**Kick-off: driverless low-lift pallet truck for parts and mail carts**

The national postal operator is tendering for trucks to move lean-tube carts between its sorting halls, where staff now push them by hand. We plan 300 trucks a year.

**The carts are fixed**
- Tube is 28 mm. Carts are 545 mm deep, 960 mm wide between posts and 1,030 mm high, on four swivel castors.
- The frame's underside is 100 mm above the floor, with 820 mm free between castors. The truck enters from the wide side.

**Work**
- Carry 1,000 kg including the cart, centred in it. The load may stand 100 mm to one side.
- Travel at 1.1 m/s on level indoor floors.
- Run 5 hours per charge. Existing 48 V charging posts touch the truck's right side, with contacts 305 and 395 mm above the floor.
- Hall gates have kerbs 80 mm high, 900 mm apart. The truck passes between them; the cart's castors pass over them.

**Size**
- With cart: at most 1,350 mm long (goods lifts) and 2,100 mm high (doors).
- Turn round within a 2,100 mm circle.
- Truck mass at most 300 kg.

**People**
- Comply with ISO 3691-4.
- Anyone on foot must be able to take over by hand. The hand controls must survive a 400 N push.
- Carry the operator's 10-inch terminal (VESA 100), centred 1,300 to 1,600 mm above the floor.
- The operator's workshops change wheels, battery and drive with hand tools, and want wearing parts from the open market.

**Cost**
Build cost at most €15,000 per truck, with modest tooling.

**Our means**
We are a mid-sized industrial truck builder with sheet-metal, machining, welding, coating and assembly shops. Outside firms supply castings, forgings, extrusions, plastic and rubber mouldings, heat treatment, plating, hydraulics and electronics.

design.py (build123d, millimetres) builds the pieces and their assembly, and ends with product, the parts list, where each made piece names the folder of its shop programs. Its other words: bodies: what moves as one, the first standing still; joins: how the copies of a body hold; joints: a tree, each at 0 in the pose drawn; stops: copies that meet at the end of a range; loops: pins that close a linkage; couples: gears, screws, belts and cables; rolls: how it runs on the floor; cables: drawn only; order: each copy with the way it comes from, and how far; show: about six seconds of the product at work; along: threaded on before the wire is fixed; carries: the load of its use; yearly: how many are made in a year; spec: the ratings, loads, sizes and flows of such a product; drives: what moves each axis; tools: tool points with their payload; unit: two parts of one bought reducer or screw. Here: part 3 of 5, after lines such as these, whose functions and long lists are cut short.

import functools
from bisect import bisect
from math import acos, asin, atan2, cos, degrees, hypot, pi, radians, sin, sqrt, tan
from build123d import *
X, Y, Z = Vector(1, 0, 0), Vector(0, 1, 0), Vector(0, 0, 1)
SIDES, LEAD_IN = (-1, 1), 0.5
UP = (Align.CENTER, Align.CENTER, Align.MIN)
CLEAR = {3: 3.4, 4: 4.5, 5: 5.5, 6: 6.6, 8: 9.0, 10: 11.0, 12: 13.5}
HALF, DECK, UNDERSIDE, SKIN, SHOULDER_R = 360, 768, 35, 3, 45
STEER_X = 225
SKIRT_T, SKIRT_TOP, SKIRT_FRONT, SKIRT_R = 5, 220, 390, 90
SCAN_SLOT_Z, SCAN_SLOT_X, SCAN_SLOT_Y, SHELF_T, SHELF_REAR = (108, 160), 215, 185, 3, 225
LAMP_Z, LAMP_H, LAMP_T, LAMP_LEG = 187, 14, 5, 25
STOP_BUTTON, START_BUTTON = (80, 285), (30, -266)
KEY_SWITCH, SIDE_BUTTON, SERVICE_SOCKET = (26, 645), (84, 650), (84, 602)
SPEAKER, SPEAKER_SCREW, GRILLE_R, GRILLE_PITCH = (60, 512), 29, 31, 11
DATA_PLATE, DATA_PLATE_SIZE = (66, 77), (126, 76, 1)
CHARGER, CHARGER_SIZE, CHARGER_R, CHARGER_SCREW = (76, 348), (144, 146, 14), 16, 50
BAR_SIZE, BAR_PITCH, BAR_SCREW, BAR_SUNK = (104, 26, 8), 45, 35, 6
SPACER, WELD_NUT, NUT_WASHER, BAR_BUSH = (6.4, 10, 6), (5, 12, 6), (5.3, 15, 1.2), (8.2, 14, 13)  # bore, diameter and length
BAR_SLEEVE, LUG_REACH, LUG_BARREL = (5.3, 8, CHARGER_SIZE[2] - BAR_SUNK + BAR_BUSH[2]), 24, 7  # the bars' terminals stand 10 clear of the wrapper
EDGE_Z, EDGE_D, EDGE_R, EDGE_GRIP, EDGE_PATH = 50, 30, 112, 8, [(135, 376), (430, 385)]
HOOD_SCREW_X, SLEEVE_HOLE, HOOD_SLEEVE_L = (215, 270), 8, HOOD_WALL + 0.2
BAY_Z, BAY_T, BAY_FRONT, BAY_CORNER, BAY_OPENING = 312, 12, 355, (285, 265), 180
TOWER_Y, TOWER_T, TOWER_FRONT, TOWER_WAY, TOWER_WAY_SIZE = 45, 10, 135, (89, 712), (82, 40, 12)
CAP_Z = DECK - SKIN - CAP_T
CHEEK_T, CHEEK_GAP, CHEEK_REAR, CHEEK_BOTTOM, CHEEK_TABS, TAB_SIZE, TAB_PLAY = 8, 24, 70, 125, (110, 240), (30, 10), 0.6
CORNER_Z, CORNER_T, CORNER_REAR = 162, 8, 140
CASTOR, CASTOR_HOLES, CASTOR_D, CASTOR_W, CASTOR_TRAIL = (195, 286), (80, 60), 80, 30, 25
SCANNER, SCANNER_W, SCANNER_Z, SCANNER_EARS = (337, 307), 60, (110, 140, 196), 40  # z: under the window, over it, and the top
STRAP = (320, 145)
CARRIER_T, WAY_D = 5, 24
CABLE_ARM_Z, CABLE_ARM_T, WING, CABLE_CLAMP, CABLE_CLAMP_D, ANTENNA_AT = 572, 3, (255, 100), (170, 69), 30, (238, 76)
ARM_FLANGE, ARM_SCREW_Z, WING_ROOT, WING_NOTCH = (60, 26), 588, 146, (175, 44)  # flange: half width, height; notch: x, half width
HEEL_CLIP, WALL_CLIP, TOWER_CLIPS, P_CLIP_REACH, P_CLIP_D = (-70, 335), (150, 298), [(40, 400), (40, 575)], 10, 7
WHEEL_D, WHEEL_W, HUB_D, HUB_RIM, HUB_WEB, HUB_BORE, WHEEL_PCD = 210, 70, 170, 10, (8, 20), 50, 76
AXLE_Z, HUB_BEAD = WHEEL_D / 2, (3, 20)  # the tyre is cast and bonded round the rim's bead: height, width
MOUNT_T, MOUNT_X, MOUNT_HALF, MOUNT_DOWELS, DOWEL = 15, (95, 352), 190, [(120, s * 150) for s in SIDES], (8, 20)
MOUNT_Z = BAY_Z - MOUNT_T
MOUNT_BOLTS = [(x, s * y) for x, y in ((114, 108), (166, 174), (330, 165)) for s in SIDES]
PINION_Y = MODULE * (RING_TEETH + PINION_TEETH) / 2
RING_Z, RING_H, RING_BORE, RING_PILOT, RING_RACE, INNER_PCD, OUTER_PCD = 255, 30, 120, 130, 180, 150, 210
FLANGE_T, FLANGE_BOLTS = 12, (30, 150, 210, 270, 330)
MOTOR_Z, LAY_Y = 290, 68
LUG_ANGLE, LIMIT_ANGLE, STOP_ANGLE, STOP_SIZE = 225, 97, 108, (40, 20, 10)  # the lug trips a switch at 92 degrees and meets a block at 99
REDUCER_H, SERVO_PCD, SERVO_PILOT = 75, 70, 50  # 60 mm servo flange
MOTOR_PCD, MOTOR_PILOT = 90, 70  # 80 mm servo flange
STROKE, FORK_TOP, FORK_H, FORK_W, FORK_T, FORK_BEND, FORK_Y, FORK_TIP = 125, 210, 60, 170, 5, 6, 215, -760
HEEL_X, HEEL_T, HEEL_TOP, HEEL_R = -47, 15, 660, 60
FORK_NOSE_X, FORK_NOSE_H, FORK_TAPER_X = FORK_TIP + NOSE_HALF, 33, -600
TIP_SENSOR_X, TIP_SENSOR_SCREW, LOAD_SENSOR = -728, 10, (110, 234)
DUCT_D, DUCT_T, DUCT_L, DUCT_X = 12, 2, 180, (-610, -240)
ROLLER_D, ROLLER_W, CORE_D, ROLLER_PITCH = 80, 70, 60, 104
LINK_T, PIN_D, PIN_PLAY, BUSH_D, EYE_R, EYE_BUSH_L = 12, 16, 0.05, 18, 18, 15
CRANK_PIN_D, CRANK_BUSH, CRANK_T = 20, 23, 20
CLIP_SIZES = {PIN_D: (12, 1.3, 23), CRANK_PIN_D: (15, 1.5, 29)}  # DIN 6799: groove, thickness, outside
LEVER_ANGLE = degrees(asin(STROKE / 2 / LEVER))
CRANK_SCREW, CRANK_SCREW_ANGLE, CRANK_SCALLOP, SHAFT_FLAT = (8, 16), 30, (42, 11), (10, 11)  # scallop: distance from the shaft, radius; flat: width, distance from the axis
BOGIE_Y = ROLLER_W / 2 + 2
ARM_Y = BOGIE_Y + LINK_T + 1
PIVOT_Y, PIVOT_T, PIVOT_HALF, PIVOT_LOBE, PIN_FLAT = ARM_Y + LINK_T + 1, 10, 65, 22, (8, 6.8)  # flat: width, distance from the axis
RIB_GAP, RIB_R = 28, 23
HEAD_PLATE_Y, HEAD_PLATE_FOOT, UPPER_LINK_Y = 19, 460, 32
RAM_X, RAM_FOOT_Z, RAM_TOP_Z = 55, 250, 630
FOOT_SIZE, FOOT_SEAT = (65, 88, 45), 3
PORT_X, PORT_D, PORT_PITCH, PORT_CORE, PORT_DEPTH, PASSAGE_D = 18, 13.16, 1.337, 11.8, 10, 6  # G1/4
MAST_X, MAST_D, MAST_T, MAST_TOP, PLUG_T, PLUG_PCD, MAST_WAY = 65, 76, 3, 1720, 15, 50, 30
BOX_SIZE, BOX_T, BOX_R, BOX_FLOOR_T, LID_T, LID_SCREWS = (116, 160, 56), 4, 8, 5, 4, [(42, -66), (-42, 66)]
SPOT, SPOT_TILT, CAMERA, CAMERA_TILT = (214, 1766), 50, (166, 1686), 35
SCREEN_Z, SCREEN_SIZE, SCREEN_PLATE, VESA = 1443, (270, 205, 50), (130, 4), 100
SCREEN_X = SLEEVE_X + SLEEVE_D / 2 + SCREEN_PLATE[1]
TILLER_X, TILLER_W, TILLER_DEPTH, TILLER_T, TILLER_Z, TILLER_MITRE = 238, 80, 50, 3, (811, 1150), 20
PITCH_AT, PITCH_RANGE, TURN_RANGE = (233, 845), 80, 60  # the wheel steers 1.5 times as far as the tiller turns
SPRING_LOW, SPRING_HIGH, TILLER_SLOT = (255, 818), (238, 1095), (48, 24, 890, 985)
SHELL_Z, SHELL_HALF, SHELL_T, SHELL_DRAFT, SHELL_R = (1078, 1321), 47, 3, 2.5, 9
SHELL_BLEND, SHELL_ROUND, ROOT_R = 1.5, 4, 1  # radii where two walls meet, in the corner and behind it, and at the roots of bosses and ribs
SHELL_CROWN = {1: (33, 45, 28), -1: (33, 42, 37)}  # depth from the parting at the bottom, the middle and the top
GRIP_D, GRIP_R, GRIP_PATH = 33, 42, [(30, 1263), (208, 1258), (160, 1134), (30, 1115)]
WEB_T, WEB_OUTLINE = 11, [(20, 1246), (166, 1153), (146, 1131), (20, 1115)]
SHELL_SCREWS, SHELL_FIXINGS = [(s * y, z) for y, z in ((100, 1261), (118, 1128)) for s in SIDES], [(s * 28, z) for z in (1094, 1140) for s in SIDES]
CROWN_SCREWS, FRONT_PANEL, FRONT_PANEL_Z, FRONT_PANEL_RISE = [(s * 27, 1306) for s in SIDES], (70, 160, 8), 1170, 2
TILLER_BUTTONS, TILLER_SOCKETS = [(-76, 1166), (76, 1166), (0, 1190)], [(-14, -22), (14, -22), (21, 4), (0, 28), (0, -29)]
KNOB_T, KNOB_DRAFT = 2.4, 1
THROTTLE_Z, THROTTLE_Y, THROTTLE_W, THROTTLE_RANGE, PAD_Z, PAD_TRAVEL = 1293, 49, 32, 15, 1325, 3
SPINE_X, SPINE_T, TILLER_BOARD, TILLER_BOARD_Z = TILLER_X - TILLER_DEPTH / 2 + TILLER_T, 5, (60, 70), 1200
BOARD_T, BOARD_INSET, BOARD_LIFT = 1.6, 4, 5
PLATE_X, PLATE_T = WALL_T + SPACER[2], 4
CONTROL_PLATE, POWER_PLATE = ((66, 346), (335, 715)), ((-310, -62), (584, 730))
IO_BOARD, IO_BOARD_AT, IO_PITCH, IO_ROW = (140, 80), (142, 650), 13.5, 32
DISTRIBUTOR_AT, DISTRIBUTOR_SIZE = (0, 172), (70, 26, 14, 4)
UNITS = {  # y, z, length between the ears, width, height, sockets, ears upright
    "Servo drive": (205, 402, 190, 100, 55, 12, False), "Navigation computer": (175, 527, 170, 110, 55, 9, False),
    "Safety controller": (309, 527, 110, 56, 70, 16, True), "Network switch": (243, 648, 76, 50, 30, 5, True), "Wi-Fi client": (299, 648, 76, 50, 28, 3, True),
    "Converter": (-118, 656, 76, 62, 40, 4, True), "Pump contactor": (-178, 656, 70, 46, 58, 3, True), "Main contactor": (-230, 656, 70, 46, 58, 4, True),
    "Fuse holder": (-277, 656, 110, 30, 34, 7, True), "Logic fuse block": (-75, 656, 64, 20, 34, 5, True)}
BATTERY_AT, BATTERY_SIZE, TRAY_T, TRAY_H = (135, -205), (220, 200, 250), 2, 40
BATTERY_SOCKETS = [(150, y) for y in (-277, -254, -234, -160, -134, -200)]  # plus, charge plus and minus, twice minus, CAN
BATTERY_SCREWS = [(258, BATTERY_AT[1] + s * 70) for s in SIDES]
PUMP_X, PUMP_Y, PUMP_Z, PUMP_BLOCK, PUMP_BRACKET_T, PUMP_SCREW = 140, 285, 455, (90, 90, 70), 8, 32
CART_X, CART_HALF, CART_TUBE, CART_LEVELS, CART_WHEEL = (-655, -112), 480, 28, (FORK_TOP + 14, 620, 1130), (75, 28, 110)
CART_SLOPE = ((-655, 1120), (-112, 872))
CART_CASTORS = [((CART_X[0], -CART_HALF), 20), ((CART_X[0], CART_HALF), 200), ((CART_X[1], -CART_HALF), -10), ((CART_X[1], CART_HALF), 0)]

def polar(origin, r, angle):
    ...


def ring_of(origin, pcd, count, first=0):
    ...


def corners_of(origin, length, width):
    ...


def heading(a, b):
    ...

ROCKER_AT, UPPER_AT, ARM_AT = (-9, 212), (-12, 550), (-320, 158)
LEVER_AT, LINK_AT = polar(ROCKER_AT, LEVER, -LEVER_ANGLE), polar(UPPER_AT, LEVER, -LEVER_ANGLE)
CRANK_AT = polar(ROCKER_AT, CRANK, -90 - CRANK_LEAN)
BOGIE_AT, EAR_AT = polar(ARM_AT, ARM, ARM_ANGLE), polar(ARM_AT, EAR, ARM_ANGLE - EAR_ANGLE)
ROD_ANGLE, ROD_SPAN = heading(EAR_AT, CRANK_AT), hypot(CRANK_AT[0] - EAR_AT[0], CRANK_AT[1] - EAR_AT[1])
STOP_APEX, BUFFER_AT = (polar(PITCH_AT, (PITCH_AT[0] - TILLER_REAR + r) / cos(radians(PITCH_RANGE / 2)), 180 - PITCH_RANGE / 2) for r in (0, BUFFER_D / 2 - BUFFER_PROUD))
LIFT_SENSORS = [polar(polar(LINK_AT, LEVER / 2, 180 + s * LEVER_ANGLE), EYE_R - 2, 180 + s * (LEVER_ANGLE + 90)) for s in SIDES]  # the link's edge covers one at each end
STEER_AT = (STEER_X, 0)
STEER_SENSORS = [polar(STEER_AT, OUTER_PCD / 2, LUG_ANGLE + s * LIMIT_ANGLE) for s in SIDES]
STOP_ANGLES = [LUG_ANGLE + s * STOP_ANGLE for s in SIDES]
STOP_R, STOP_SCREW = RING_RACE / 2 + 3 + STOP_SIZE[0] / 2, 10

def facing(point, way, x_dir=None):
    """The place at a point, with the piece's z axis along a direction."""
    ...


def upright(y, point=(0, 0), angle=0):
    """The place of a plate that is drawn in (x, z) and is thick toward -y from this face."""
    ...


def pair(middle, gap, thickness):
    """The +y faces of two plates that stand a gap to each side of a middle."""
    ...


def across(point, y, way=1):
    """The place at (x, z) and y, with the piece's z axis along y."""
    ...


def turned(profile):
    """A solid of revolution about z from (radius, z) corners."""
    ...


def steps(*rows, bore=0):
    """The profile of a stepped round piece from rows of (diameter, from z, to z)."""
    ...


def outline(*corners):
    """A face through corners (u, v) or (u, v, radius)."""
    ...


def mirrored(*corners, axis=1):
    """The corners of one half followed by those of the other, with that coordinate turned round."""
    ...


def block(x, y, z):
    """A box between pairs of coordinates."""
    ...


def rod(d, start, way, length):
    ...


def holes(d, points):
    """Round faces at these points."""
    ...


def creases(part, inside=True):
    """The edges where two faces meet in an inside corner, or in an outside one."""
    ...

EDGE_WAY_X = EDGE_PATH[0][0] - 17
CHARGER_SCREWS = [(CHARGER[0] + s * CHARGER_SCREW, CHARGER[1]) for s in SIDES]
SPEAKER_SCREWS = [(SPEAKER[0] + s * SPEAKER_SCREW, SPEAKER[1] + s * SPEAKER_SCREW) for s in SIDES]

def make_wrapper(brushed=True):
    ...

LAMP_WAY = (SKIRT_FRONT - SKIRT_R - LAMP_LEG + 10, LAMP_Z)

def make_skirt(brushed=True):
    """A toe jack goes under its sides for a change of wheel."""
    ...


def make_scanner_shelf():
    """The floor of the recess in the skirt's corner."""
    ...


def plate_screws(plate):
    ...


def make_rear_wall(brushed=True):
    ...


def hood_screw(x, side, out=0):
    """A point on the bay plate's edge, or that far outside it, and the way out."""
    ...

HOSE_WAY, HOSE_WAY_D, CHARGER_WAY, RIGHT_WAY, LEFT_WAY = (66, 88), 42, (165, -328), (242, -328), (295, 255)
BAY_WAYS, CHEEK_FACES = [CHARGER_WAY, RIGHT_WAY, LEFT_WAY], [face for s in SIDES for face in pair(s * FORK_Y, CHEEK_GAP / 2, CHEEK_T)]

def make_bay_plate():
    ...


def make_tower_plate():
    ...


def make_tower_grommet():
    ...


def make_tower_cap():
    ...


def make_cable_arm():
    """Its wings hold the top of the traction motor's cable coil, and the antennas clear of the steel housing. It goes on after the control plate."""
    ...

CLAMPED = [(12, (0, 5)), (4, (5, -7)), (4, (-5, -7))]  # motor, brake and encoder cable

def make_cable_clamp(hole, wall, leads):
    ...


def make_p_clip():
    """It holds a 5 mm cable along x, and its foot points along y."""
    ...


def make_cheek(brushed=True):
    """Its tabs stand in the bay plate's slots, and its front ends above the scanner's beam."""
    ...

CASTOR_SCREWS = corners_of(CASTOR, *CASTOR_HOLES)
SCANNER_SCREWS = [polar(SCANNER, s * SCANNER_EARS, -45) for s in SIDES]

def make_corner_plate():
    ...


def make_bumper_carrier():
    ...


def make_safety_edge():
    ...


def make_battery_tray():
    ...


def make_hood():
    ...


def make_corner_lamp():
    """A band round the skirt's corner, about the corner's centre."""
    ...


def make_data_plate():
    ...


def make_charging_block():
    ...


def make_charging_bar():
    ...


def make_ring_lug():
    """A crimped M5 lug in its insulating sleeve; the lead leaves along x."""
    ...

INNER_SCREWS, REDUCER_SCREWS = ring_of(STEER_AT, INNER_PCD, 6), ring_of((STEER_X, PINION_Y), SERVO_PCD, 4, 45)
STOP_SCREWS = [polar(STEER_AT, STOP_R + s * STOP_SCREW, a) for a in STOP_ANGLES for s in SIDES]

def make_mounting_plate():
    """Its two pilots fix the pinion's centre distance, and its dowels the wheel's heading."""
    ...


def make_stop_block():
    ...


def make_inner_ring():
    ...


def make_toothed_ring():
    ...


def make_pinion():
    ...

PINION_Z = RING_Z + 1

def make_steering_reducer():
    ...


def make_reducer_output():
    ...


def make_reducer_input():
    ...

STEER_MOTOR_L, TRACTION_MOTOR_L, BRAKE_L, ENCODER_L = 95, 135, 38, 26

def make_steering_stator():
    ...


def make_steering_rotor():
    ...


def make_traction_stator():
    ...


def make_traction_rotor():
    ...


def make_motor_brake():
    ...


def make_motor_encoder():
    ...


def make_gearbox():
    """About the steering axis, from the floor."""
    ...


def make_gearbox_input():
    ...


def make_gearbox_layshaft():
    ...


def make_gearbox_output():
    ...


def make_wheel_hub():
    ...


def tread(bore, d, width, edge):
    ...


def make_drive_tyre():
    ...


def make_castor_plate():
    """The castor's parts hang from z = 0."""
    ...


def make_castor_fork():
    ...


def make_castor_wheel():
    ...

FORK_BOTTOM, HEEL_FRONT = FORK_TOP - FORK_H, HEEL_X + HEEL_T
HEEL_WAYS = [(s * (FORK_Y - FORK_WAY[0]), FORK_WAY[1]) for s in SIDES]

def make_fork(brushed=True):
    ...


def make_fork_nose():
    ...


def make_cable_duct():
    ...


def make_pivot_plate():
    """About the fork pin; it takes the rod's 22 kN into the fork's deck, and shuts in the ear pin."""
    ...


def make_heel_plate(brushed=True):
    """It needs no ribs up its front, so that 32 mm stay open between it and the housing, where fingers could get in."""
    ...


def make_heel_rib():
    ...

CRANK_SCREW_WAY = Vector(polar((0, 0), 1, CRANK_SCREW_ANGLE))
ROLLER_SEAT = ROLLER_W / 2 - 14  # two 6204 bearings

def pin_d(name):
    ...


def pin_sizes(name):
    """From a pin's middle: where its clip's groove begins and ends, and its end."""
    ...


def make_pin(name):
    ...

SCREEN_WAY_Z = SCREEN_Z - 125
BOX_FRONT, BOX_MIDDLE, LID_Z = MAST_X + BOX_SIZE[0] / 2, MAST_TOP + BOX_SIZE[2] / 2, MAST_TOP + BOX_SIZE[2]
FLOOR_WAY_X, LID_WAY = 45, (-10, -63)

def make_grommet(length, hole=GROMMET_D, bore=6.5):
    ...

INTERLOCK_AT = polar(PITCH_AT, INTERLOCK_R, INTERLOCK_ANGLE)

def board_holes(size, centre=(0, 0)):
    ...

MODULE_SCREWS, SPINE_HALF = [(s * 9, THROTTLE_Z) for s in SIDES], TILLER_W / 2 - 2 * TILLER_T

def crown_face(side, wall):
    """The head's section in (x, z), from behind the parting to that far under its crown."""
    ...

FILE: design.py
def front_panel(wall):
    """The raised field down the head's front."""
    wide, high, r = FRONT_PANEL
    with BuildPart(mode=Mode.PRIVATE) as panel:
        with BuildSketch(Plane.YZ.offset(25)):
            with Locations((0, FRONT_PANEL_Z)):
                RectangleRounded(wide - 2 * wall, high - 2 * wall, r - wall)
        extrude(amount=30, taper=SHELL_DRAFT)
        with BuildSketch(Plane.XZ):
            add(crown_face(1, wall - FRONT_PANEL_RISE))
        extrude(amount=SHELL_HALF, both=True, mode=Mode.INTERSECT)
    return panel.part


@functools.cache
def head_body(side, wall):
    """Half of the tiller head, or with a wall the room in it; x = 0 is the parting, side 1 the front."""
    low, high = SHELL_Z
    with BuildPart(mode=Mode.PRIVATE) as centre:
        with BuildSketch(Plane.YZ.offset(-20)):
            with Locations((0, (low + high) / 2)):
                Rectangle(2 * (SHELL_HALF - wall) + 40 * tan(radians(SHELL_DRAFT)), high - low - 2 * wall + 40 * tan(radians(SHELL_DRAFT)))
        extrude(amount=80, taper=SHELL_DRAFT)
        with BuildSketch(Plane.XZ):
            add(crown_face(side, wall))
        extrude(amount=2 * SHELL_HALF, both=True, mode=Mode.INTERSECT)
        fillet([e for e in centre.edges() if e.center().X > -19], SHELL_R - wall)
        if side > 0:
            add(front_panel(wall))
            fillet([e for e in creases(centre.part, inside=not wall) if e.center().X > 0], SHELL_BLEND)
    with BuildPart(mode=Mode.PRIVATE) as grip:
        with BuildLine(Plane.YZ) as path:
            FilletPolyline(*GRIP_PATH, radius=GRIP_R)
        with BuildSketch(Plane(path.wire() @ 0, x_dir=-X, z_dir=path.wire() % 0)):
            Circle(GRIP_D / 2 - wall)
        sweep(path=path.wire())
        with BuildPart() as web:
            with BuildSketch(Plane.YZ.offset(-2)):
                add(outline(*WEB_OUTLINE))
                if wall:
                    offset(amount=-wall)
            extrude(amount=WEB_T + 2 - wall, taper=8)
            fillet(web.edges().group_by(Axis.X)[-1].sort_by(Axis.Z)[-1], 7 - wall)
    with BuildPart(mode=Mode.PRIVATE) as half:
        add([centre.part, grip.part, grip.part.mirror(Plane.XZ)])
        split(bisect_by=Plane.YZ)
        fillet([e for e in creases(half.part) if e.center().X < GRIP_D / 2 + 1], SHELL_ROUND if wall else SHELL_BLEND)
    return half.part if side > 0 else half.part.mirror(Plane.YZ)


def peg(d, point, x0, x1, draft=1):
    """A drafted round along x, of this diameter at x0."""
    return Solid.make_cone(d / 2, d / 2 + abs(x1 - x0) * tan(radians(draft)), abs(x1 - x0), Plane((x0, *point), z_dir=X * (1 if x1 > x0 else -1)))


SCREW_SEAT, BUTTON_D, HEAD_SCREWS = 3, 16, SHELL_SCREWS + CROWN_SCREWS


def shell_pockets(side):
    """The counterbores and holes that open to a shell's outside."""
    if side > 0:
        return [peg(8.6, p, SCREW_SEAT, 60) for p in HEAD_SCREWS] + [rod(4.6, (0, *p), X, SCREW_SEAT) for p in HEAD_SCREWS]
    face = -TILLER_DEPTH / 2
    return [peg(10.4, p, face - 3, -60) for p in SHELL_FIXINGS] + [rod(CLEAR[5], (face, *p), -X, 3) for p in SHELL_FIXINGS]


@functools.cache
def shell_room(side):
    """The hollow of a shell, round its screw bosses and the ribs that bear on the arm."""
    face = -TILLER_DEPTH / 2
    bosses = [peg(13.6 if side > 0 else 9, p, 0, side * 60) for p in HEAD_SCREWS] + [peg(15.4, p, face, -60) for p in SHELL_FIXINGS if side < 0]
    ribs = [Solid.extrude(Plane.XZ.offset(-SHELL_HALF) * outline((face, z - 1), (-60, z - 1.6), (-60, z + 1.6), (face, z + 1)).face(), -2 * SHELL_HALF * Y) for _, z in SHELL_FIXINGS[::2] if side < 0]
    with BuildPart(mode=Mode.PRIVATE) as room:
        add(head_body(side, SHELL_T))
        add(bosses + ribs, mode=Mode.SUBTRACT)
        fillet([e for e in creases(room.part, inside=False) if all(abs(e.center().X - x) > 0.1 for x in (0, face))], ROOT_R)
    return room.part


def shell_openings(side):
    """The ways for arm, throttle shaft, plunger and buttons, and the screws' pilot holes."""
    with BuildPart(mode=Mode.PRIVATE) as arm:
        with BuildSketch(Plane.XY.offset(SHELL_Z[0] - 1)):
            RectangleRounded(TILLER_DEPTH + 0.6, TILLER_W + 0.8, 2 * TILLER_T)
        extrude(amount=12)
    rear = [rod(3.4, (0, *p), -X, 34 if p in CROWN_SCREWS else 13.5) for p in HEAD_SCREWS] + [rod(BUTTON_D + 0.4, (0, *p), -X, 60) for p in TILLER_BUTTONS]
    return [arm.part.solid(), rod(12, (0, -SHELL_HALF - 1, THROTTLE_Z), Y, 2 * SHELL_HALF + 2), rod(14, (0, 0, SHELL_Z[1] - 8), Z, 10), *(rear if side < 0 else [])]


def make_head_shell(side):
    with BuildPart() as part:
        add(head_body(side, 0))
        add(shell_room(side), mode=Mode.SUBTRACT)
        add(shell_pockets(side), mode=Mode.SUBTRACT)
        add(shell_openings(side), mode=Mode.SUBTRACT)
    return part.part


def d_shaft(d, flat):
    """A round with one flat."""
    with BuildSketch() as face:
        Circle(d / 2)
        with Locations((0, flat + d / 2)):
            Rectangle(d, d, mode=Mode.SUBTRACT)
    return face.sketch


def knob_body(wall):
    """A throttle knob's outside, or with a wall the room in it, from its open side on z = 0."""
    with BuildPart(mode=Mode.PRIVATE) as body:
        with BuildSketch():
            add(outline((-52, -3.5, 5), (-12, -7, 8), (0, -14, 13), (12, -9, 8), (23, -13, 5), (28, -38, 5), (39, -36, 5), (34, -4, 9), (4, 15, 16), (-14, 10, 20), (-52, 8.5, 5)))
            if wall:
                offset(amount=-wall)
        extrude(amount=THROTTLE_W - wall, taper=KNOB_DRAFT)
        fillet(body.edges().group_by(Axis.Z)[-1], 3 - wall)
    return body.part


SOCKET_L, SOCKET_DRAFT, KNOB_FLOOR = 8, 0.6, THROTTLE_W - 2 * KNOB_T


def socket_boss(room, bore, floor):
    """The room in a knob, less a boss on the z axis that takes a shaft of this section as far as its floor."""
    r = bore.bounding_box().size.X / 2 + 2
    with BuildPart(mode=Mode.PRIVATE) as hollow:
        add(room)
        with Locations((0, 0, floor - SOCKET_L)):
            Cone(r, r + 2 * SOCKET_L * tan(radians(KNOB_DRAFT)), 2 * SOCKET_L, align=UP, mode=Mode.SUBTRACT)
        extrude(bore.moved(Pos(0, 0, floor - SOCKET_L)), amount=SOCKET_L, dir=Z, taper=SOCKET_DRAFT)
    return hollow.part


def knob_room():
    return socket_boss(knob_body(KNOB_T), d_shaft(10.3, 4.15), KNOB_FLOOR)


def knob_screw_way():
    """The counterbore and the hole for the screw in the shaft's end."""
    seat = KNOB_FLOOR + KNOB_T
    return [turned([(0, seat), (4.2, seat), (4.3, THROTTLE_W + 1), (0, THROTTLE_W + 1)]), rod(CLEAR[4], (0, 0, KNOB_FLOOR), Z, KNOB_T)]


def make_right_throttle():
    with BuildPart() as part:
        add(knob_body(0))
        add([knob_room(), *knob_screw_way()], mode=Mode.SUBTRACT)
    return part.part


def make_left_throttle():
    with BuildPart() as part:
        add(make_right_throttle())
        mirror(about=Plane.XY, mode=Mode.REPLACE)
    return part.part


def pad_body(wall):
    """The reversing pad's outside, or with a wall the room in it."""
    with BuildPart(mode=Mode.PRIVATE) as body:
        with BuildSketch(Plane.XY.offset(-10)):
            add(outline(*mirrored((wall - 40.5, 43.5 - wall), (32.5 - wall, 43.5 - wall))))
        extrude(amount=50, taper=2)
        with BuildSketch(Plane.XZ):
            with BuildLine():
                crown = ThreePointArc((-42, 11 - 1.3 * wall), (-10, 26 - wall), (34, 9 - 1.3 * wall))
                Polyline(crown @ 1, (34, -10), (-42, -10), crown @ 0)
            make_face()
        extrude(amount=50, both=True, mode=Mode.INTERSECT)
        fillet([e for e in body.edges() if e.center().Z > -9], 7 - wall)
        split(bisect_by=Plane.XY)
    return body.part


PAD_SOCKET = 22


def pad_room():
    return socket_boss(pad_body(KNOB_T), d_shaft(12.3, 5.15), PAD_SOCKET)


def make_reversing_pad():
    with BuildPart() as part:
        add(pad_body(0))
        add(pad_room(), mode=Mode.SUBTRACT)
    return part.part


MODULE_REAR = SPINE_X + SPINE_T - TILLER_X


def make_switch_module():
    """About the throttle's axis."""
    with BuildPart() as part:
        add(block((MODULE_REAR, 16), (-18, 18), (-18, 23)))
        add([rod(10.1, (0, -18, 0), Y, 36), rod(16, (0, -6.05, 0), Y, 12.1), rod(16, (0, 0, 10), Z, 2 + PAD_TRAVEL + 3)], mode=Mode.SUBTRACT)
        extrude(Pos(0, 0, 10) * d_shaft(12.1, 5.05), amount=13, dir=Z, mode=Mode.SUBTRACT)
        add([rod(4, (MODULE_REAR, y, 0), X, 9) for y, z in MODULE_SCREWS], mode=Mode.SUBTRACT)
    return part.part


def make_throttle_shaft():
    with BuildPart() as part:
        extrude(d_shaft(10, 4), amount=THROTTLE_Y + KNOB_FLOOR, both=True)
        Cylinder(5, 2 * THROTTLE_Y)
        Cylinder(7.5, 12)
        add([rod(4, (0, 0, s * (THROTTLE_Y + KNOB_FLOOR)), -s * Z, 10) for s in SIDES], mode=Mode.SUBTRACT)
    return part.part


def make_pad_plunger():
    """Its flat keeps the pad from turning."""
    with BuildPart() as part:
        add(turned(steps((15.8, 10 + PAD_TRAVEL, 15 + PAD_TRAVEL))))
        extrude(Pos(0, 0, PAD_Z + PAD_SOCKET - THROTTLE_Z) * d_shaft(12, 5), amount=PAD_Z + PAD_SOCKET - THROTTLE_Z - 15 - PAD_TRAVEL, dir=-Z)
    return part.part


def make_tiller_button():
    return turned([(0, -12), (BUTTON_D / 2, -12), (BUTTON_D / 2, 0), (10, 0), (10, 1.5), (7, 2), (6.5, 4), (0, 4)])


SPRING_SPAN, SPRING_ANGLE = hypot(SPRING_HIGH[0] - SPRING_LOW[0], SPRING_HIGH[1] - SPRING_LOW[1]), heading(SPRING_LOW, SPRING_HIGH)


def spring_end(x):
    with BuildPart(mode=Mode.PRIVATE) as eye:
        with Locations((x, 0)):
            Cylinder(7.5, 8)
    return eye.part


def make_gas_spring():
    """Along x, from the rod's eye."""
    with BuildPart() as part:
        add([rod(15, (SPRING_SPAN - 150, 0, 0), X, 138), rod(7, (SPRING_SPAN - 13, 0, 0), X, 9), spring_end(SPRING_SPAN)])
        add([rod(6.06, (SPRING_SPAN - 150, 0, 0), X, 12), rod(12, (SPRING_SPAN - 138, 0, 0), X, 60), rod(8.1, (SPRING_SPAN, 0, -5), Z, 10)], mode=Mode.SUBTRACT)
    return part.part


def make_gas_spring_rod():
    with BuildPart() as part:
        add([rod(6, (5, 0, 0), X, SPRING_SPAN - 140), rod(11.9, (SPRING_SPAN - 138, 0, 0), X, 10), spring_end(0)])
        add(rod(8.1, (0, 0, -5), Z, 10), mode=Mode.SUBTRACT)
    return part.part


# ---------------------------------------------------------------- Electrics

EAR_T = 3


def unit_screws(name):
    y, z, length, *_, ears_upright = UNITS[name]
    return [(y, z + s * (length / 2 + 6)) if ears_upright else (y + s * (length / 2 + 6), z) for s in SIDES]


def units_on(plate):
    return [name for name, (y, *_) in UNITS.items() if plate[0][0] < y < plate[0][1]]


def make_electrical_plate(plate):
    (y0, y1), (z0, z1) = plate
    with BuildPart() as part:
        with BuildSketch():
            add(outline((y0, z0, 5), (y1, z0, 5), (y1, z1, 5), (y0, z1, 5)))
            add(holes(CLEAR[6], plate_screws(plate)) + holes(4, [p for name in units_on(plate) for p in unit_screws(name)]), mode=Mode.SUBTRACT)
            if plate == CONTROL_PLATE:
                add(holes(3, board_holes(IO_BOARD, IO_BOARD_AT)), mode=Mode.SUBTRACT)
        extrude(amount=PLATE_T)
    return part.part


def make_board(size):
    with BuildPart() as part:
        with BuildSketch():
            RectangleRounded(*size, 2)
            add(holes(3.2, board_holes(size)), mode=Mode.SUBTRACT)
        extrude(amount=BOARD_T)
    return part.part


TERMINAL_H = 8


def socket_spots(length, count):
    """A unit's sockets in a row, or in two if there are more than twelve."""
    rows = (14, -14) if count > 12 else (0,)
    across_it = count // len(rows)
    return [((k - (across_it - 1) / 2) * (length - 8) / across_it, y) for y in rows for k in range(across_it)]


def make_unit(length, width, height, sockets, fins=0):
    """A bought device with two ears, keyed sockets on its face and fins if it runs warm."""
    with BuildPart() as part:
        Box(length, width, height, align=UP)
        fillet(part.edges().filter_by(Axis.Z), 3)
        with BuildSketch():
            RectangleRounded(length + 24, min(width - 6, 24), 3)
            add(holes(CLEAR[4], [(s * (length / 2 + 6), 0) for s in SIDES]), mode=Mode.SUBTRACT)
        extrude(amount=EAR_T)
        spots = socket_spots(length, sockets)
        with Locations(*[(*p, height) for p in spots]):
            Box(min(spots[1][0] - spots[0][0] - 2, 14), 14, TERMINAL_H, align=UP)
            Box(3, 9, TERMINAL_H, align=(Align.CENTER, Align.MIN, Align.MIN))
        if fins:
            with Locations((0, -width / 2 + 15, height), (0, width / 2 - 15, height)):
                with GridLocations((length - 20) / (fins - 1), 0, fins, 1):
                    Box(5, 32, 24, mode=Mode.SUBTRACT)
    return part.part


def unit_place(name):
    y, z, *_, ears_upright = UNITS[name]
    return facing((PLATE_X + PLATE_T, y, z), X, Z if ears_upright else Y)


def fitted(name, fins=0):
    return unit_place(name) * make_unit(*UNITS[name][2:6], fins)


ANTENNA_STUD = 14


def make_antenna():
    return turned([(0, -ANTENNA_STUD), (6, -ANTENNA_STUD), (6, 0), (9, 0), (9, 8), (5, 25), (3, 95), (0, 95)])


def make_battery():
    length, width, height = BATTERY_SIZE
    with BuildPart() as part:
        Box(length, width, height, align=UP)
        fillet(part.edges().filter_by(Axis.Z), 8)
        with BuildSketch():
            with Locations((length / 2, 0)):
                RectangleRounded(48, width - 30, 5)
            add(holes(CLEAR[6], [(x - BATTERY_AT[0], y - BATTERY_AT[1]) for x, y in BATTERY_SCREWS]), mode=Mode.SUBTRACT)
        extrude(amount=4)
        with BuildSketch(Plane.YZ.offset(length / 2 - 50)):  # handle
            add(outline(*mirrored((62, height), (62, height + 34, 14), axis=0)))
            add(outline(*mirrored((50, height), (50, height + 24, 6), axis=0)), mode=Mode.SUBTRACT)
        extrude(amount=18)
        with Locations(*[(x - BATTERY_AT[0], y - BATTERY_AT[1], height) for x, y in BATTERY_SOCKETS]):
            Box(22, 16, TERMINAL_H, align=UP)
    return part.part


CORNER_TOP = CORNER_Z + CORNER_T


def make_scanner():
    """It looks along x, and hangs by its ears from z = 0."""
    half, (_, low, top) = SCANNER_W / 2, SCANNER_Z
    with BuildPart() as part:
        with BuildSketch(Plane.XY.offset(low - CORNER_TOP)):
            add(outline(*mirrored((-half, half, 4), (0, half))))
            Circle(half)
        extrude(amount=top - low)
        with BuildSketch():
            SlotCenterToCenter(2 * SCANNER_EARS, 14, rotation=90)
            add(holes(CLEAR[5], [(0, s * SCANNER_EARS) for s in SIDES]), mode=Mode.SUBTRACT)
        extrude(amount=4)
    return part.part


def make_scanner_window():
    low, high = (z - CORNER_TOP for z in SCANNER_Z[:2])
    return turned([(0, low), (22, low), (27, high), (0, high)])


def make_proximity_switch():
    return turned(steps((12, 0, 30), (8, 30, 34)))


def make_tip_sensor():
    """It hangs from z = 0 and looks along -x."""
    with BuildPart() as part:
        add(block((-18, 18), (-8, 8), (-24, 0)))
        add(rod(10, (-18, 0, -14), -X, 4))
        add([rod(4, (s * TIP_SENSOR_SCREW, 0, 0), -Z, 10) for s in SIDES], mode=Mode.SUBTRACT)
    return part.part


def make_panel_device(*head):
    """A device for a 22 mm cut-out: its threaded body lies under z = 0."""
    return turned(steps((20, -32, -16), (22, -16, 0), *head))


def make_stop_mushroom():
    with BuildPart() as part:
        add(turned(steps((24, 13, 17), (41, 17, 33))))
        fillet(part.edges().group_by(Axis.Z)[-1], 6)
    return part.part


def make_side_button():
    with BuildPart() as part:
        add(make_panel_device((26, 0, 6), (18, 6, 10)))
        Box(30, 32, 2, align=UP)
    return part.part


def make_key_switch():
    with BuildPart() as part:
        add(make_panel_device((30, 0, 8), (16, 8, 11)))
        with BuildSketch(Plane.YZ):
            add(outline(*mirrored((4, 10), (4, 17), (13, 20, 4), (13, 40, 9), axis=0)))
        extrude(amount=1.5, both=True)
    return part.part


def make_speaker():
    with BuildPart() as part:
        with BuildSketch():
            RectangleRounded(72, 72, 7)
            add(holes(4, [(s * SPEAKER_SCREW, -s * SPEAKER_SCREW) for s in SIDES]), mode=Mode.SUBTRACT)
        extrude(amount=6)
        add(turned([(0, 6), (33, 6), (20, 16), (20, 26), (0, 26)]))
        add(turned([(0, 0), (31, 0), (10, 9), (0, 9)]), mode=Mode.SUBTRACT)
    return part.part


def make_earth_strap():
    with BuildPart() as part:
        with BuildSketch():
            add(outline(*mirrored((10, 12, 4), (10, -STRAP[1], 4), axis=0)))
            add(holes(CLEAR[6], [(0, 0)]), mode=Mode.SUBTRACT)
        extrude(amount=3)
    return part.part


# ---------------------------------------------------------------- The cart that it carries

def cart_axle(post, swivel):
    return Pos(*post, CART_WHEEL[2] + CART_WHEEL[0] / 2) * Rot(0, 0, swivel) * Pos(28, 0, 0)

def make_cart():
    (rear, front), (low, middle, top) = CART_X, CART_LEVELS
    slope = lambda x: CART_SLOPE[0][1] + (x - rear) * (CART_SLOPE[1][1] - CART_SLOPE[0][1]) / (front - rear)
    rungs = [(x, low) for x in (rear, -560, -267, front)] + [(x, middle) for x in (rear, -516, -253, front)] + [(x, slope(x)) for x in (-520, -235)] + [(rear, top), (front, 1020)]
    tubes = [(Vector(x, -CART_HALF, z), Vector(x, CART_HALF, z)) for x, z in rungs]
    tubes += [(Vector(rear, s * CART_HALF, z), Vector(front, s * CART_HALF, z)) for z in CART_LEVELS for s in SIDES]
    tubes += [(Vector(rear, s * CART_HALF, slope(rear) - 6), Vector(front, s * CART_HALF, slope(front))) for s in SIDES]
    with BuildPart() as part:
        solids = [rod(CART_TUBE, (*post, low - 18), Z, top - low + 32) for post, _ in CART_CASTORS]
        for a, b in tubes:  # each tube with its two die-cast joints
            length = (b - a).length
            solids.append(facing(a, (b - a).normalized()) * turned(steps((20, 2, 20), (CART_TUBE - 3, 20, 44), (CART_TUBE, 44, length - 44), (CART_TUBE - 3, length - 44, length - 20), (20, length - 20, length - 2))))
        for post, swivel in CART_CASTORS:
            place, head = cart_axle(post, swivel), low - 18 - CART_WHEEL[2] - CART_WHEEL[0] / 2
            leg = outline((-50, head - 10), (-14, -12, 9), (14, -12, 9), (0, head - 10))
            solids += [place * turned(steps((54, head - 17, head - 9), (46, head - 9, head))).moved(Pos(-28, 0)), place * rod(10, (0, -22, 0), Y, 44)]
            solids += [place * upright(y) * extrude(leg, amount=3, mode=Mode.PRIVATE) for y in pair(0, CART_WHEEL[1] / 2 + 1, 3)]
            if post[0] == front:  # brake pedal
                solids.append(place * upright(14) * extrude(outline((-8, head - 15), (30, head - 15), (58, 16), (64, 20), (36, head - 8), (-8, head - 10)), amount=28, mode=Mode.PRIVATE))
        add(solids)
    return part.part


def make_cart_wheel():
    return tread(10, CART_WHEEL[0], CART_WHEEL[1], 6)


# ---------------------------------------------------------------- Standard parts

HEADS = {"ISO4762": {3: (5.5, 3), 4: (7, 4), 5: (8.5, 5), 6: (10, 6), 8: (13, 8), 10: (16, 10), 12: (18, 12)}, "ISO7380": {4: (7.6, 2.2), 5: (9.5, 2.75), 6: (10.5, 3.3)}, "TAPPING": {4.2: (8, 3.4)}}


@functools.cache
def make_screw(standard, d, length):
    shank = [(0, -length), (0.4 * d, -length), (d / 2, 0.1 * d - length)]
    if standard == "ISO10642":
        head, top = [(d / 2, -0.62 * d), (1.12 * d, 0)], 0
    else:
        wide, top = HEADS[standard][d]
        head = [(d / 2, 0), (wide / 2, 0), *([(wide / 2, 0.9 * top), (wide / 2 - 0.1 * top, top)] if standard == "ISO4762" else [(wide / 2, 0.2 * top), (0.4 * wide, 0.65 * top), (0.24 * wide, top)])]
    with BuildPart() as part:
        add(turned([*shank, *head, (0, top)]))
        with BuildSketch(Plane.XY.offset(top)):
            RegularPolygon(d * (0.39 if standard == "ISO4762" else 0.31), 6, major_radius=False)
        extrude(amount=-0.35 * d, mode=Mode.SUBTRACT)
    return part.part


def screws(name, places):
    """Copies of the screw of that name at these places."""
    standard, size = SCREWS[name].split()
    d, length = size.lstrip("M").split("x")
    return [place * make_screw(standard, float(d), float(length)) for place in places]


def make_nut(d, flats, thick):
    with BuildPart() as part:
        with BuildSketch():
            RegularPolygon(flats / 2, 6, major_radius=False)
            Circle(d / 2, mode=Mode.SUBTRACT)
        extrude(amount=thick)
    return part.part


@functools.cache
def make_ring(bore, d, length):
    """A bush, washer, spacer or bearing ring that stands on z = 0."""
    return turned(steps((d, 0, length), bore=bore))


def make_spring_pin(d, length):
    """ISO 8752, as it sits in its hole."""
    return turned([(0.3 * d, 0), (0.42 * d, 0), (d / 2, 0.2 * d), (d / 2, length - 0.2 * d), (0.42 * d, length), (0.3 * d, length)])


def make_set_screw(d, length):
    with BuildPart() as part:
        add(turned([(0, -length), (0.3 * d, -length), (d / 2, 0.2 * d - length), (d / 2, 0), (0, 0)]))
        with BuildSketch():
            RegularPolygon(d / 4, 6, major_radius=False)
        extrude(amount=-0.4 * d, mode=Mode.SUBTRACT)
    return part.part


def make_clip(d):
    groove, thick, outside = CLIP_SIZES[d]
    with BuildPart() as part:
        with BuildSketch():
            Circle(outside / 2)
            Circle(groove / 2, mode=Mode.SUBTRACT)
            Rectangle(outside, 0.85 * groove, align=(Align.MIN, Align.CENTER), mode=Mode.SUBTRACT)
        extrude(amount=thick)
    return part.part


def make_dowel():
    """ISO 2338, m6."""
    r, length = DOWEL[0] / 2 + 0.005, DOWEL[1]
    return turned([(0, 0), (r - 0.4, 0), (r, 1.6), (r, length - 1.6), (r - 0.4, length), (0, length)])


SCREWS = {
    "Mounting bolt, thread lock": "ISO4762 M10x25", "Inner ring screw, thread lock": "ISO4762 M8x30", "Gearbox bolt, thread lock": "ISO4762 M10x25",
    "Steering lug, thread lock": "ISO4762 M8x16", "Stop block screw, thread lock": "ISO10642 M6x20", "Reducer screw, thread lock": "ISO4762 M5x25",
    "Steering motor screw, thread lock": "ISO4762 M4x20", "Traction motor screw, thread lock": "ISO4762 M5x20", "Pinion screw, thread lock": "ISO4762 M5x12",
    "Wheel bolt, thread lock": "ISO4762 M10x25", "Castor screw, thread lock": "ISO4762 M8x16", "Scanner screw, nylon patch": "ISO4762 M5x12",
    "Strap screw, thread lock": "ISO7380 M6x12", "Hood screw, nylon patch": "ISO7380 M6x12", "Charger screw, thread lock": "ISO4762 M5x10",
    "Bar screw, thread lock": "ISO4762 M5x30", "Speaker screw, thread lock": "ISO7380 M4x10", "Plate screw, thread lock": "ISO4762 M6x16",
    "Unit screw": "ISO4762 M4x8", "Board screw": "ISO4762 M3x10", "Battery screw, thread lock": "ISO4762 M6x16", "Pump foot screw, thread lock": "ISO4762 M8x20",
    "Pump screw, thread lock": "ISO4762 M8x100", "Tie bolt": "ISO4762 M6x150", "Distributor screw": "ISO4762 M4x12", "Mast screw, thread lock": "ISO4762 M8x25",
    "Head screw, thread lock": "ISO4762 M8x16", "Lid screw": "ISO4762 M5x60", "Lidar screw, thread lock": "ISO4762 M5x12",
    "Bracket screw, thread lock": "ISO4762 M4x8", "Tilt screw, thread lock": "ISO7380 M6x12", "Sleeve screw, thread lock": "ISO4762 M6x10",
    "Screen screw": "ISO4762 M4x12", "Housing screw, thread lock": "ISO4762 M6x16", "Encoder screw": "ISO4762 M4x12", "Cover screw, nylon patch": "ISO7380 M5x12",
    "Shell screw": "TAPPING 4.2x16", "Shell fixing, nylon patch": "ISO7380 M5x12", "Module screw, nylon patch": "ISO4762 M4x12",
    "Throttle screw, nylon patch": "ISO7380 M4x10", "Tip screw, thread lock": "ISO10642 M4x12", "Shaft screw, thread lock": "ISO4762 M8x16",
    "Cover front screw, nylon patch": "ISO7380 M4x10", "P-clip screw, thread lock": "ISO7380 M4x8", "Cable arm screw, thread lock": "ISO4762 M5x12"}

# ---------------------------------------------------------------- Places

FORKS = [s * FORK_Y for s in SIDES]
ROLLERS = [((BOGIE_AT[0] + k * ROLLER_PITCH / 2, BOGIE_AT[1]), y) for y in FORKS for k in SIDES]
AXLE_AT, BAY_TOP = (STEER_X, AXLE_Z), BAY_Z + BAY_T
STEER_MOTOR_Z, BRAKE_Z = BAY_TOP - BAY_T + REDUCER_H, MOTOR_Z + TRACTION_MOTOR_L
PINS = [  # kind, (x, z), y of its middle, the side that it comes from, the way its clips are pushed on
    *[("Arm pin", BOGIE_AT, s * FORK_Y, s, Z) for s in SIDES],
    *[("Clevis pin", at, s * FORK_Y, s, Z) for at in (CRANK_AT, LEVER_AT) for s in SIDES],
    ("Link pin", UPPER_AT, 0, 1, -Z), ("Ram pin", (RAM_X, RAM_TOP_Z), 0, 1, -X),
    ("Tower pin", (RAM_X, RAM_FOOT_Z), 0, 1, Z), ("Tower pin", LINK_AT, 0, 1, -X),
    ("Tiller pin", PITCH_AT, 0, 1, -Z), ("Tiller pin", BUFFER_AT, 0, 1, -Z)]
PANEL_DEVICES = {  # place, thickness of the panel
    **{f"Stop button-{k}": (Pos(STOP_BUTTON[0], s * STOP_BUTTON[1], DECK), SKIN) for k, s in enumerate(SIDES, 1)}, "Start button-1": (Pos(*START_BUTTON, DECK), SKIN),
    "Key switch-1": (across(KEY_SWITCH, -HALF, -1), SKIN), "Reset button-1": (across(SIDE_BUTTON, -HALF, -1), SKIN), "Service socket-1": (across(SERVICE_SOCKET, -HALF, -1), SKIN),
    "Buzzer-1": (across((MAST_X, BOX_MIDDLE), BOX_SIZE[1] / 2), BOX_T)}
PROXIMITY = [  # place of the face, from there to the lock nut
    *[(Pos(*p, MOUNT_Z - 2), MOUNT_T + 2) for p in STEER_SENSORS], *[(across(p, -TOWER_Y - 0.5, -1), TOWER_T - 0.5) for p in LIFT_SENSORS], (across(INTERLOCK_AT, TILLER_W / 2, -1), TILLER_T)]
LOAD_PLACE = facing((HEEL_X, *LOAD_SENSOR), X)
GROMMETS = {  # the piece it sits in, its flange's seat, and the side it is pushed in from
    "Wall grommet": [("Mast-1", (MAST_X + MAST_D / 2, 0, SCREEN_WAY_Z), X), ("Wrapper-1", (EDGE_WAY_X, HALF - SKIN, EDGE_Z), -Y)],
    "Plate grommet": [("Head floor-1", (MAST_X + FLOOR_WAY_X, 0, MAST_TOP + BOX_FLOOR_T), Z), *[("Skirt-1", (LAMP_WAY[0], s * (HALF - SKIRT_T), LAMP_Z), -s * Y) for s in SIDES]],
    "Heel grommet": [("Heel plate-1", (HEEL_FRONT, *p), X) for p in HEEL_WAYS]}
GROMMET_L = {"Wall grommet": SKIN, "Plate grommet": SKIRT_T, "Heel grommet": HEEL_T}
BAR_SCREWS = corners_of(CHARGER, 2 * BAR_SCREW, 2 * BAR_PITCH)
LAMP_PLACES = [Pos(SKIRT_FRONT - SKIRT_R, s * (HALF - SKIRT_R), LAMP_Z) * Rot(0, 0, 45 * s - 45) for s in SIDES]
BAR_TERMINALS = [across(p, BAR_BUSH[2] - HALF) for p in BAR_SCREWS]
LUG_PLACES = [facing(place.position, Y, s * Z) for place, s in zip(BAR_TERMINALS[2:], SIDES)]  # minus below, plus above
BAR_WASHERS = BAR_TERMINALS[:2] + [place * Pos(0, 0, 1) for place in LUG_PLACES]
P_CLIPS = [facing((HEEL_FRONT, *HEEL_CLIP), X, Z), facing((0, *WALL_CLIP), -X, Z), *[facing((x, TOWER_Y + TOWER_T, z), Y, -Z) for x, z in TOWER_CLIPS]]
DISTRIBUTOR_PLACE = facing((HEEL_FRONT, *DISTRIBUTOR_AT), X)
SCANNER_PLACES = [Pos(SCANNER[0], s * SCANNER[1], CORNER_TOP) * Rot(0, 0, 45 * s) for s in SIDES]
CASTOR_PLACES = [Pos(CASTOR[0], s * CASTOR[1], CORNER_Z) for s in SIDES]
IO_PLACE = facing((PLATE_X + PLATE_T + BOARD_LIFT, *IO_BOARD_AT), X)
TILLER_BOARD_PLACE = facing((SPINE_X + SPINE_T + BOARD_LIFT, 0, TILLER_BOARD_Z), X)
BOARD_FIXINGS = [place * Pos(*p) for place, size in ((IO_PLACE, IO_BOARD), (TILLER_BOARD_PLACE, TILLER_BOARD)) for p in board_holes(size)]
PLATE_FIXINGS = plate_screws(CONTROL_PLATE) + plate_screws(POWER_PLATE)
SPOT_PLACE, CAMERA_PLACE = (Pos(p[0], 0, p[1]) * Rot(0, 90 + tilt, 0) for p, tilt in ((SPOT, SPOT_TILT), (CAMERA, CAMERA_TILT)))
SCREEN_PLACE, LIDAR_PLACE = facing((SCREEN_X, 0, SCREEN_Z), X), Pos(MAST_X, 0, LID_Z + LID_T)
PUMP_PLACE, PORT_AT = Pos(PUMP_X + PUMP_BLOCK[0] / 2, PUMP_Y, PUMP_Z), Vector(RAM_X + PORT_X, 0, RAM_FOOT_Z - FOOT_SIZE[2] / 2)
BUTTON_X = [TILLER_X - WEB_T, TILLER_X - WEB_T, TILLER_X - SHELL_CROWN[-1][1]]


def pins(kind):
    return [across(at, y) * make_pin(name) for name, at, y, *_ in PINS if name == kind]


def e_clips(d):
    return [facing((at[0], y + s * (pin_sizes(name)[0] + 0.02), at[1]), s * Y, way) * make_clip(d) for name, at, y, _, way in PINS if pin_d(name) == d for s in SIDES]


def grommets(kind):
    return [facing(at, way) * make_grommet(GROMMET_L[kind]) for _, at, way in GROMMETS[kind]]


def bushes(places, length=LINK_T, bore=PIN_D, d=BUSH_D):
    return [place * make_ring(bore + 0.02, d + 0.02, length) for place in places]


if __name__ == "__main__":
    bogie_faces, arm_faces = ([face for y in FORKS for face in pair(y, gap, LINK_T)] for gap in (BOGIE_Y, ARM_Y))
    rib_faces, link_faces = [face for y in FORKS for face in pair(y, RIB_GAP, LINK_T)], pair(0, UPPER_LINK_Y, LINK_T)
    rod_places = [upright(y, EAR_AT, ROD_ANGLE) for y in FORKS]
    crank_screw_places = [upright(y, ROCKER_AT, -LEVER_ANGLE) * facing(CRANK_SCREW_WAY * (SHAFT_FLAT[1] + CRANK_SCREW[1]), CRANK_SCREW_WAY) for y in FORKS]
    crank_places = [upright(y + CRANK_T / 2, ROCKER_AT, -LEVER_ANGLE) for y in FORKS]
    roller_places = [across(*roller) for roller in ROLLERS]
    bearing_places = [place * Pos(0, 0, z) for place in roller_places for z in (-ROLLER_W / 2, ROLLER_SEAT)]
    stop_places = [PANEL_DEVICES[f"Stop button-{k}"][0] for k in (1, 2)]
    pinion_place, ram_place = Pos(STEER_X, PINION_Y), Pos(RAM_X, 0)
    assembly = Compound(children=[
        Location() * make_wrapper(),  # Wrapper-1
        Location() * make_skirt(),  # Skirt-1
        *[facing((0, 0, SCAN_SLOT_Z[0] - SHELF_T * (s > 0)), s * Z) * make_scanner_shelf() for s in SIDES],  # Scanner shelf
        Plane.YZ.location * make_rear_wall(),  # Rear wall-1
        Pos(0, 0, BAY_Z) * make_bay_plate(),  # Bay plate-1
        *[upright(y) * make_tower_plate() for y in pair(0, TOWER_Y, TOWER_T)],  # Tower plate
        Pos(0, 0, CAP_Z) * make_tower_cap(),  # Tower cap-1
        Pos(0, 0, CABLE_ARM_Z) * make_cable_arm(),  # Cable arm-1
        *screws("Cable arm screw, thread lock", [facing((TOWER_FRONT + CABLE_ARM_T, s * (TOWER_Y + TOWER_T / 2), ARM_SCREW_Z), X) for s in SIDES]),  # Cable arm screw, thread lock
        Pos(*CABLE_CLAMP, CABLE_ARM_Z + CABLE_ARM_T) * make_cable_clamp(CABLE_CLAMP_D, CABLE_ARM_T, CLAMPED),  # Cable clamp-1
        *[across(TOWER_WAY, s * (TOWER_Y + TOWER_T), s) * make_tower_grommet() for s in SIDES],  # Tower grommet
        *[Pos(*p, BAY_TOP) * make_grommet(BAY_T, WAY_D, WAY_D - 5) for p in BAY_WAYS],  # Bay grommet
        *[place * make_p_clip() for place in P_CLIPS],  # P-clip
        *screws("P-clip screw, thread lock", [place * Pos(0, P_CLIP_REACH, 2) for place in P_CLIPS]),  # P-clip screw, thread lock
        Pos(*HOSE_WAY, BAY_TOP) * make_grommet(BAY_T, HOSE_WAY_D, HOSE_WAY_D - 5),  # Hose grommet-1
        *grommets("Wall grommet"),  # Wall grommet
        *grommets("Plate grommet"),  # Plate grommet
        *grommets("Heel grommet"),  # Heel grommet
        *[upright(face) * make_cheek() for face in CHEEK_FACES],  # Cheek
        *[facing((0, 0, CORNER_Z + CORNER_T * (s < 0)), s * Z) * make_corner_plate() for s in SIDES],  # Corner plate
        Pos(0, 0, EDGE_Z - CARRIER_T / 2) * make_bumper_carrier(),  # Bumper carrier-1
        Pos(*BATTERY_AT, BAY_TOP) * make_battery_tray(),  # Battery tray-1
        Pos(0, 0, EDGE_Z) * make_safety_edge(),  # Safety edge-1
        Location() * make_hood(),  # Hood-1
        *screws("Hood screw, nylon patch", [facing(*hood_screw(x, s, HOOD_SLEEVE_L)) for s in SIDES for x in HOOD_SCREW_X]),  # Hood screw, nylon patch
        *[facing(*hood_screw(x, s)) * make_ring(6.2, SLEEVE_HOLE - 0.3, HOOD_SLEEVE_L) for s in SIDES for x in HOOD_SCREW_X],  # Hood screw sleeve
        *[place * make_corner_lamp() for place in LAMP_PLACES],  # Corner lamp
        across(DATA_PLATE, -HALF, -1) * make_data_plate(),  # Data plate-1
        across(CHARGER, -HALF, -1) * make_charging_block(),  # Charging block-1
        *[across((CHARGER[0], CHARGER[1] + s * BAR_PITCH), BAR_SUNK - HALF - CHARGER_SIZE[2], -1) * make_charging_bar() for s in SIDES],  # Charging bar
        *screws("Bar screw, thread lock", [place * Pos(0, 0, 1) for place in BAR_WASHERS]),  # Bar screw, thread lock
        *[place * make_ring(5.3, 10, 1) for place in BAR_WASHERS],  # Bar washer
        *[place * Pos(0, 0, -BAR_SLEEVE[2]) * make_ring(*BAR_SLEEVE) for place in BAR_TERMINALS],  # Bar screw sleeve
        *[across(p, -HALF) * make_ring(*BAR_BUSH) for p in BAR_SCREWS],  # Insulating bush
        *[place * make_ring_lug() for place in LUG_PLACES],  # Ring lug
        *screws("Charger screw, thread lock", [across(p, -HALF - WELD_NUT[2] - NUT_WASHER[2], -1) for p in CHARGER_SCREWS]),  # Charger screw, thread lock
        *[across(p, -HALF - WELD_NUT[2], -1) * make_ring(*NUT_WASHER) for p in CHARGER_SCREWS],  # Charger washer
        *[across(p, -HALF, -1) * make_ring(*WELD_NUT) for p in CHARGER_SCREWS],  # Weld nut
        across(SPEAKER, SKIN - HALF) * make_speaker(),  # Speaker-1
        *screws("Speaker screw, thread lock", [across(p, -HALF, -1) for p in SPEAKER_SCREWS]),  # Speaker screw, thread lock
        *[place * make_panel_device((36, 0, 13)) for place in stop_places],  # Stop button
        *[place * make_stop_mushroom() for place in stop_places],  # Stop mushroom
        PANEL_DEVICES["Start button-1"][0] * make_panel_device((29, 0, 5), (22, 5, 8)),  # Start button-1
        PANEL_DEVICES["Key switch-1"][0] * make_key_switch(),  # Key switch-1
        PANEL_DEVICES["Reset button-1"][0] * make_side_button(),  # Reset button-1
        PANEL_DEVICES["Service socket-1"][0] * make_panel_device((28, 0, 2), (25, 2, 7)),  # Service socket-1
        PANEL_DEVICES["Buzzer-1"][0] * make_panel_device((46, 0, 6), (38, 6, 9)),  # Buzzer-1
        *[place * Pos(0, 0, -thick - 5) * make_nut(22, 26, 5) for place, thick in PANEL_DEVICES.values()],  # Panel nut
        *[place * make_castor_plate() for place in CASTOR_PLACES],  # Castor plate
        *[place * make_castor_fork() for place in CASTOR_PLACES],  # Castor fork
        *[across((CASTOR[0] - CASTOR_TRAIL, CASTOR_D / 2), s * CASTOR[1]) * make_castor_wheel() for s in SIDES],  # Castor wheel
        *screws("Castor screw, thread lock", [facing((x, s * y, CORNER_Z - 6), -Z) for s in SIDES for x, y in CASTOR_SCREWS]),  # Castor screw, thread lock
        *[place * make_scanner() for place in SCANNER_PLACES],  # Safety scanner
        *[place * make_scanner_window() for place in SCANNER_PLACES],  # Scanner window
        *screws("Scanner screw, nylon patch", [Pos(x, s * y, CORNER_TOP + 4) for s in SIDES for x, y in SCANNER_SCREWS]),  # Scanner screw, nylon patch
        *[upright(y, STRAP) * make_earth_strap() for y in pair(0, FORK_Y - CHEEK_GAP / 2 - CHEEK_T - 3, 3)],  # Antistatic strap
        *screws("Strap screw, thread lock", [across(STRAP, s * (FORK_Y - CHEEK_GAP / 2 - CHEEK_T - 3), -s) for s in SIDES]),  # Strap screw, thread lock

        Pos(0, 0, MOUNT_Z) * make_mounting_plate(),  # Mounting plate-1
        *[Pos(*p, BAY_Z - DOWEL[1] / 2) * make_dowel() for p in MOUNT_DOWELS],  # Mounting dowel
        *screws("Mounting bolt, thread lock", [facing((*p, MOUNT_Z), -Z) for p in MOUNT_BOLTS]),  # Mounting bolt, thread lock
        *[Pos(*polar(STEER_AT, STOP_R, a), MOUNT_Z) * Rot(0, 0, a) * Rot(180, 0, 0) * make_stop_block() for a in STOP_ANGLES],  # Stop block
        *screws("Stop block screw, thread lock", [facing((*p, MOUNT_Z - STOP_SIZE[2]), -Z) for p in STOP_SCREWS]),  # Stop block screw, thread lock
        Pos(*STEER_AT, RING_Z) * make_inner_ring(),  # Slewing bearing inner ring-1
        Pos(*STEER_AT, RING_Z) * make_toothed_ring(),  # Slewing bearing gear ring-1
        *screws("Inner ring screw, thread lock", [Pos(*p, BAY_Z) for p in INNER_SCREWS]),  # Inner ring screw, thread lock
        *screws("Steering lug, thread lock", [Pos(*polar(STEER_AT, OUTER_PCD / 2, LUG_ANGLE), RING_Z + RING_H)]),  # Steering lug, thread lock
        pinion_place * Pos(0, 0, BAY_Z) * make_steering_reducer(),  # Steering reducer-1
        pinion_place * Pos(0, 0, BAY_Z) * make_reducer_output(),  # Reducer output-1
        pinion_place * Pos(0, 0, BAY_Z) * make_reducer_input(),  # Reducer input-1
        *screws("Reducer screw, thread lock", [facing((*p, MOUNT_Z), -Z) for p in REDUCER_SCREWS]),  # Reducer screw, thread lock
        pinion_place * Pos(0, 0, STEER_MOTOR_Z) * Rot(0, 0, 180) * make_steering_stator(),  # Steering motor stator-1
        pinion_place * Pos(0, 0, STEER_MOTOR_Z) * make_steering_rotor(),  # Steering motor rotor-1
        pinion_place * Pos(0, 0, STEER_MOTOR_Z + STEER_MOTOR_L) * Rot(0, 0, 180) * make_motor_encoder(),  # Steering encoder-1
        *screws("Steering motor screw, thread lock", [Pos(*p, STEER_MOTOR_Z + 10) for p in REDUCER_SCREWS]),  # Steering motor screw, thread lock
        pinion_place * Pos(0, 0, PINION_Z) * make_pinion(),  # Pinion-1
        pinion_place * Pos(0, 0, PINION_Z - 2) * make_ring(5.3, 25, 2),  # Pinion washer-1
        *screws("Pinion screw, thread lock", [facing((STEER_X, PINION_Y, PINION_Z - 2), -Z)]),  # Pinion screw, thread lock
        Pos(*STEER_AT) * make_gearbox(),  # Gearbox-1
        Pos(*STEER_AT) * make_gearbox_input(),  # Gearbox input-1
        Pos(STEER_X, LAY_Y) * make_gearbox_layshaft(),  # Gearbox layshaft-1
        across(AXLE_AT, 0) * make_gearbox_output(),  # Gearbox output-1
        *screws("Gearbox bolt, thread lock", [facing((*polar(STEER_AT, OUTER_PCD / 2, a), RING_Z - FLANGE_T), -Z) for a in FLANGE_BOLTS]),  # Gearbox bolt, thread lock
        Pos(*STEER_AT, MOTOR_Z) * make_traction_stator(),  # Traction motor stator-1
        Pos(*STEER_AT, MOTOR_Z) * make_traction_rotor(),  # Traction motor rotor-1
        Pos(*STEER_AT, BRAKE_Z) * make_motor_brake(),  # Traction brake-1
        Pos(*STEER_AT, BRAKE_Z + BRAKE_L) * make_motor_encoder(),  # Traction encoder-1
        *screws("Traction motor screw, thread lock", [Pos(*p, MOTOR_Z + 10) for p in ring_of(STEER_AT, MOTOR_PCD, 4, 45)]),  # Traction motor screw, thread lock
        across(AXLE_AT, 0) * make_wheel_hub(),  # Wheel hub-1
        across(AXLE_AT, 0) * make_drive_tyre(),  # Drive tyre-1
        *screws("Wheel bolt, thread lock", [across(p, HUB_WEB[0], -1) for p in ring_of(AXLE_AT, WHEEL_PCD, 4, 45)]),  # Wheel bolt, thread lock
        *[place * make_proximity_switch() for place, _ in PROXIMITY[:-1]],  # Proximity switch
        PROXIMITY[-1][0] * make_proximity_switch(),  # Interlock switch-1
        *[place * Pos(0, 0, depth) * make_nut(12, 18, 6) for place, depth in [*PROXIMITY, (LOAD_PLACE, HEEL_T)]],  # Switch nut

        Plane.YZ.offset(HEEL_X).location * make_heel_plate(),  # Heel plate-1
        *[Pos(0, y) * make_fork() for y in FORKS],  # Fork
        *[Pos(FORK_NOSE_X, y, FORK_TOP - FORK_T - FORK_NOSE_H) * make_fork_nose() for y in FORKS],  # Fork nose
        *[upright(face, ARM_AT) * make_pivot_plate() for y in FORKS for face in pair(y, PIVOT_Y, PIVOT_T)],  # Pivot plate
        *[upright(y) * make_heel_rib() for y in rib_faces],  # Heel rib
        *[facing((x, *way), X) * make_cable_duct() for way in HEEL_WAYS for x in DUCT_X],  # Cable duct
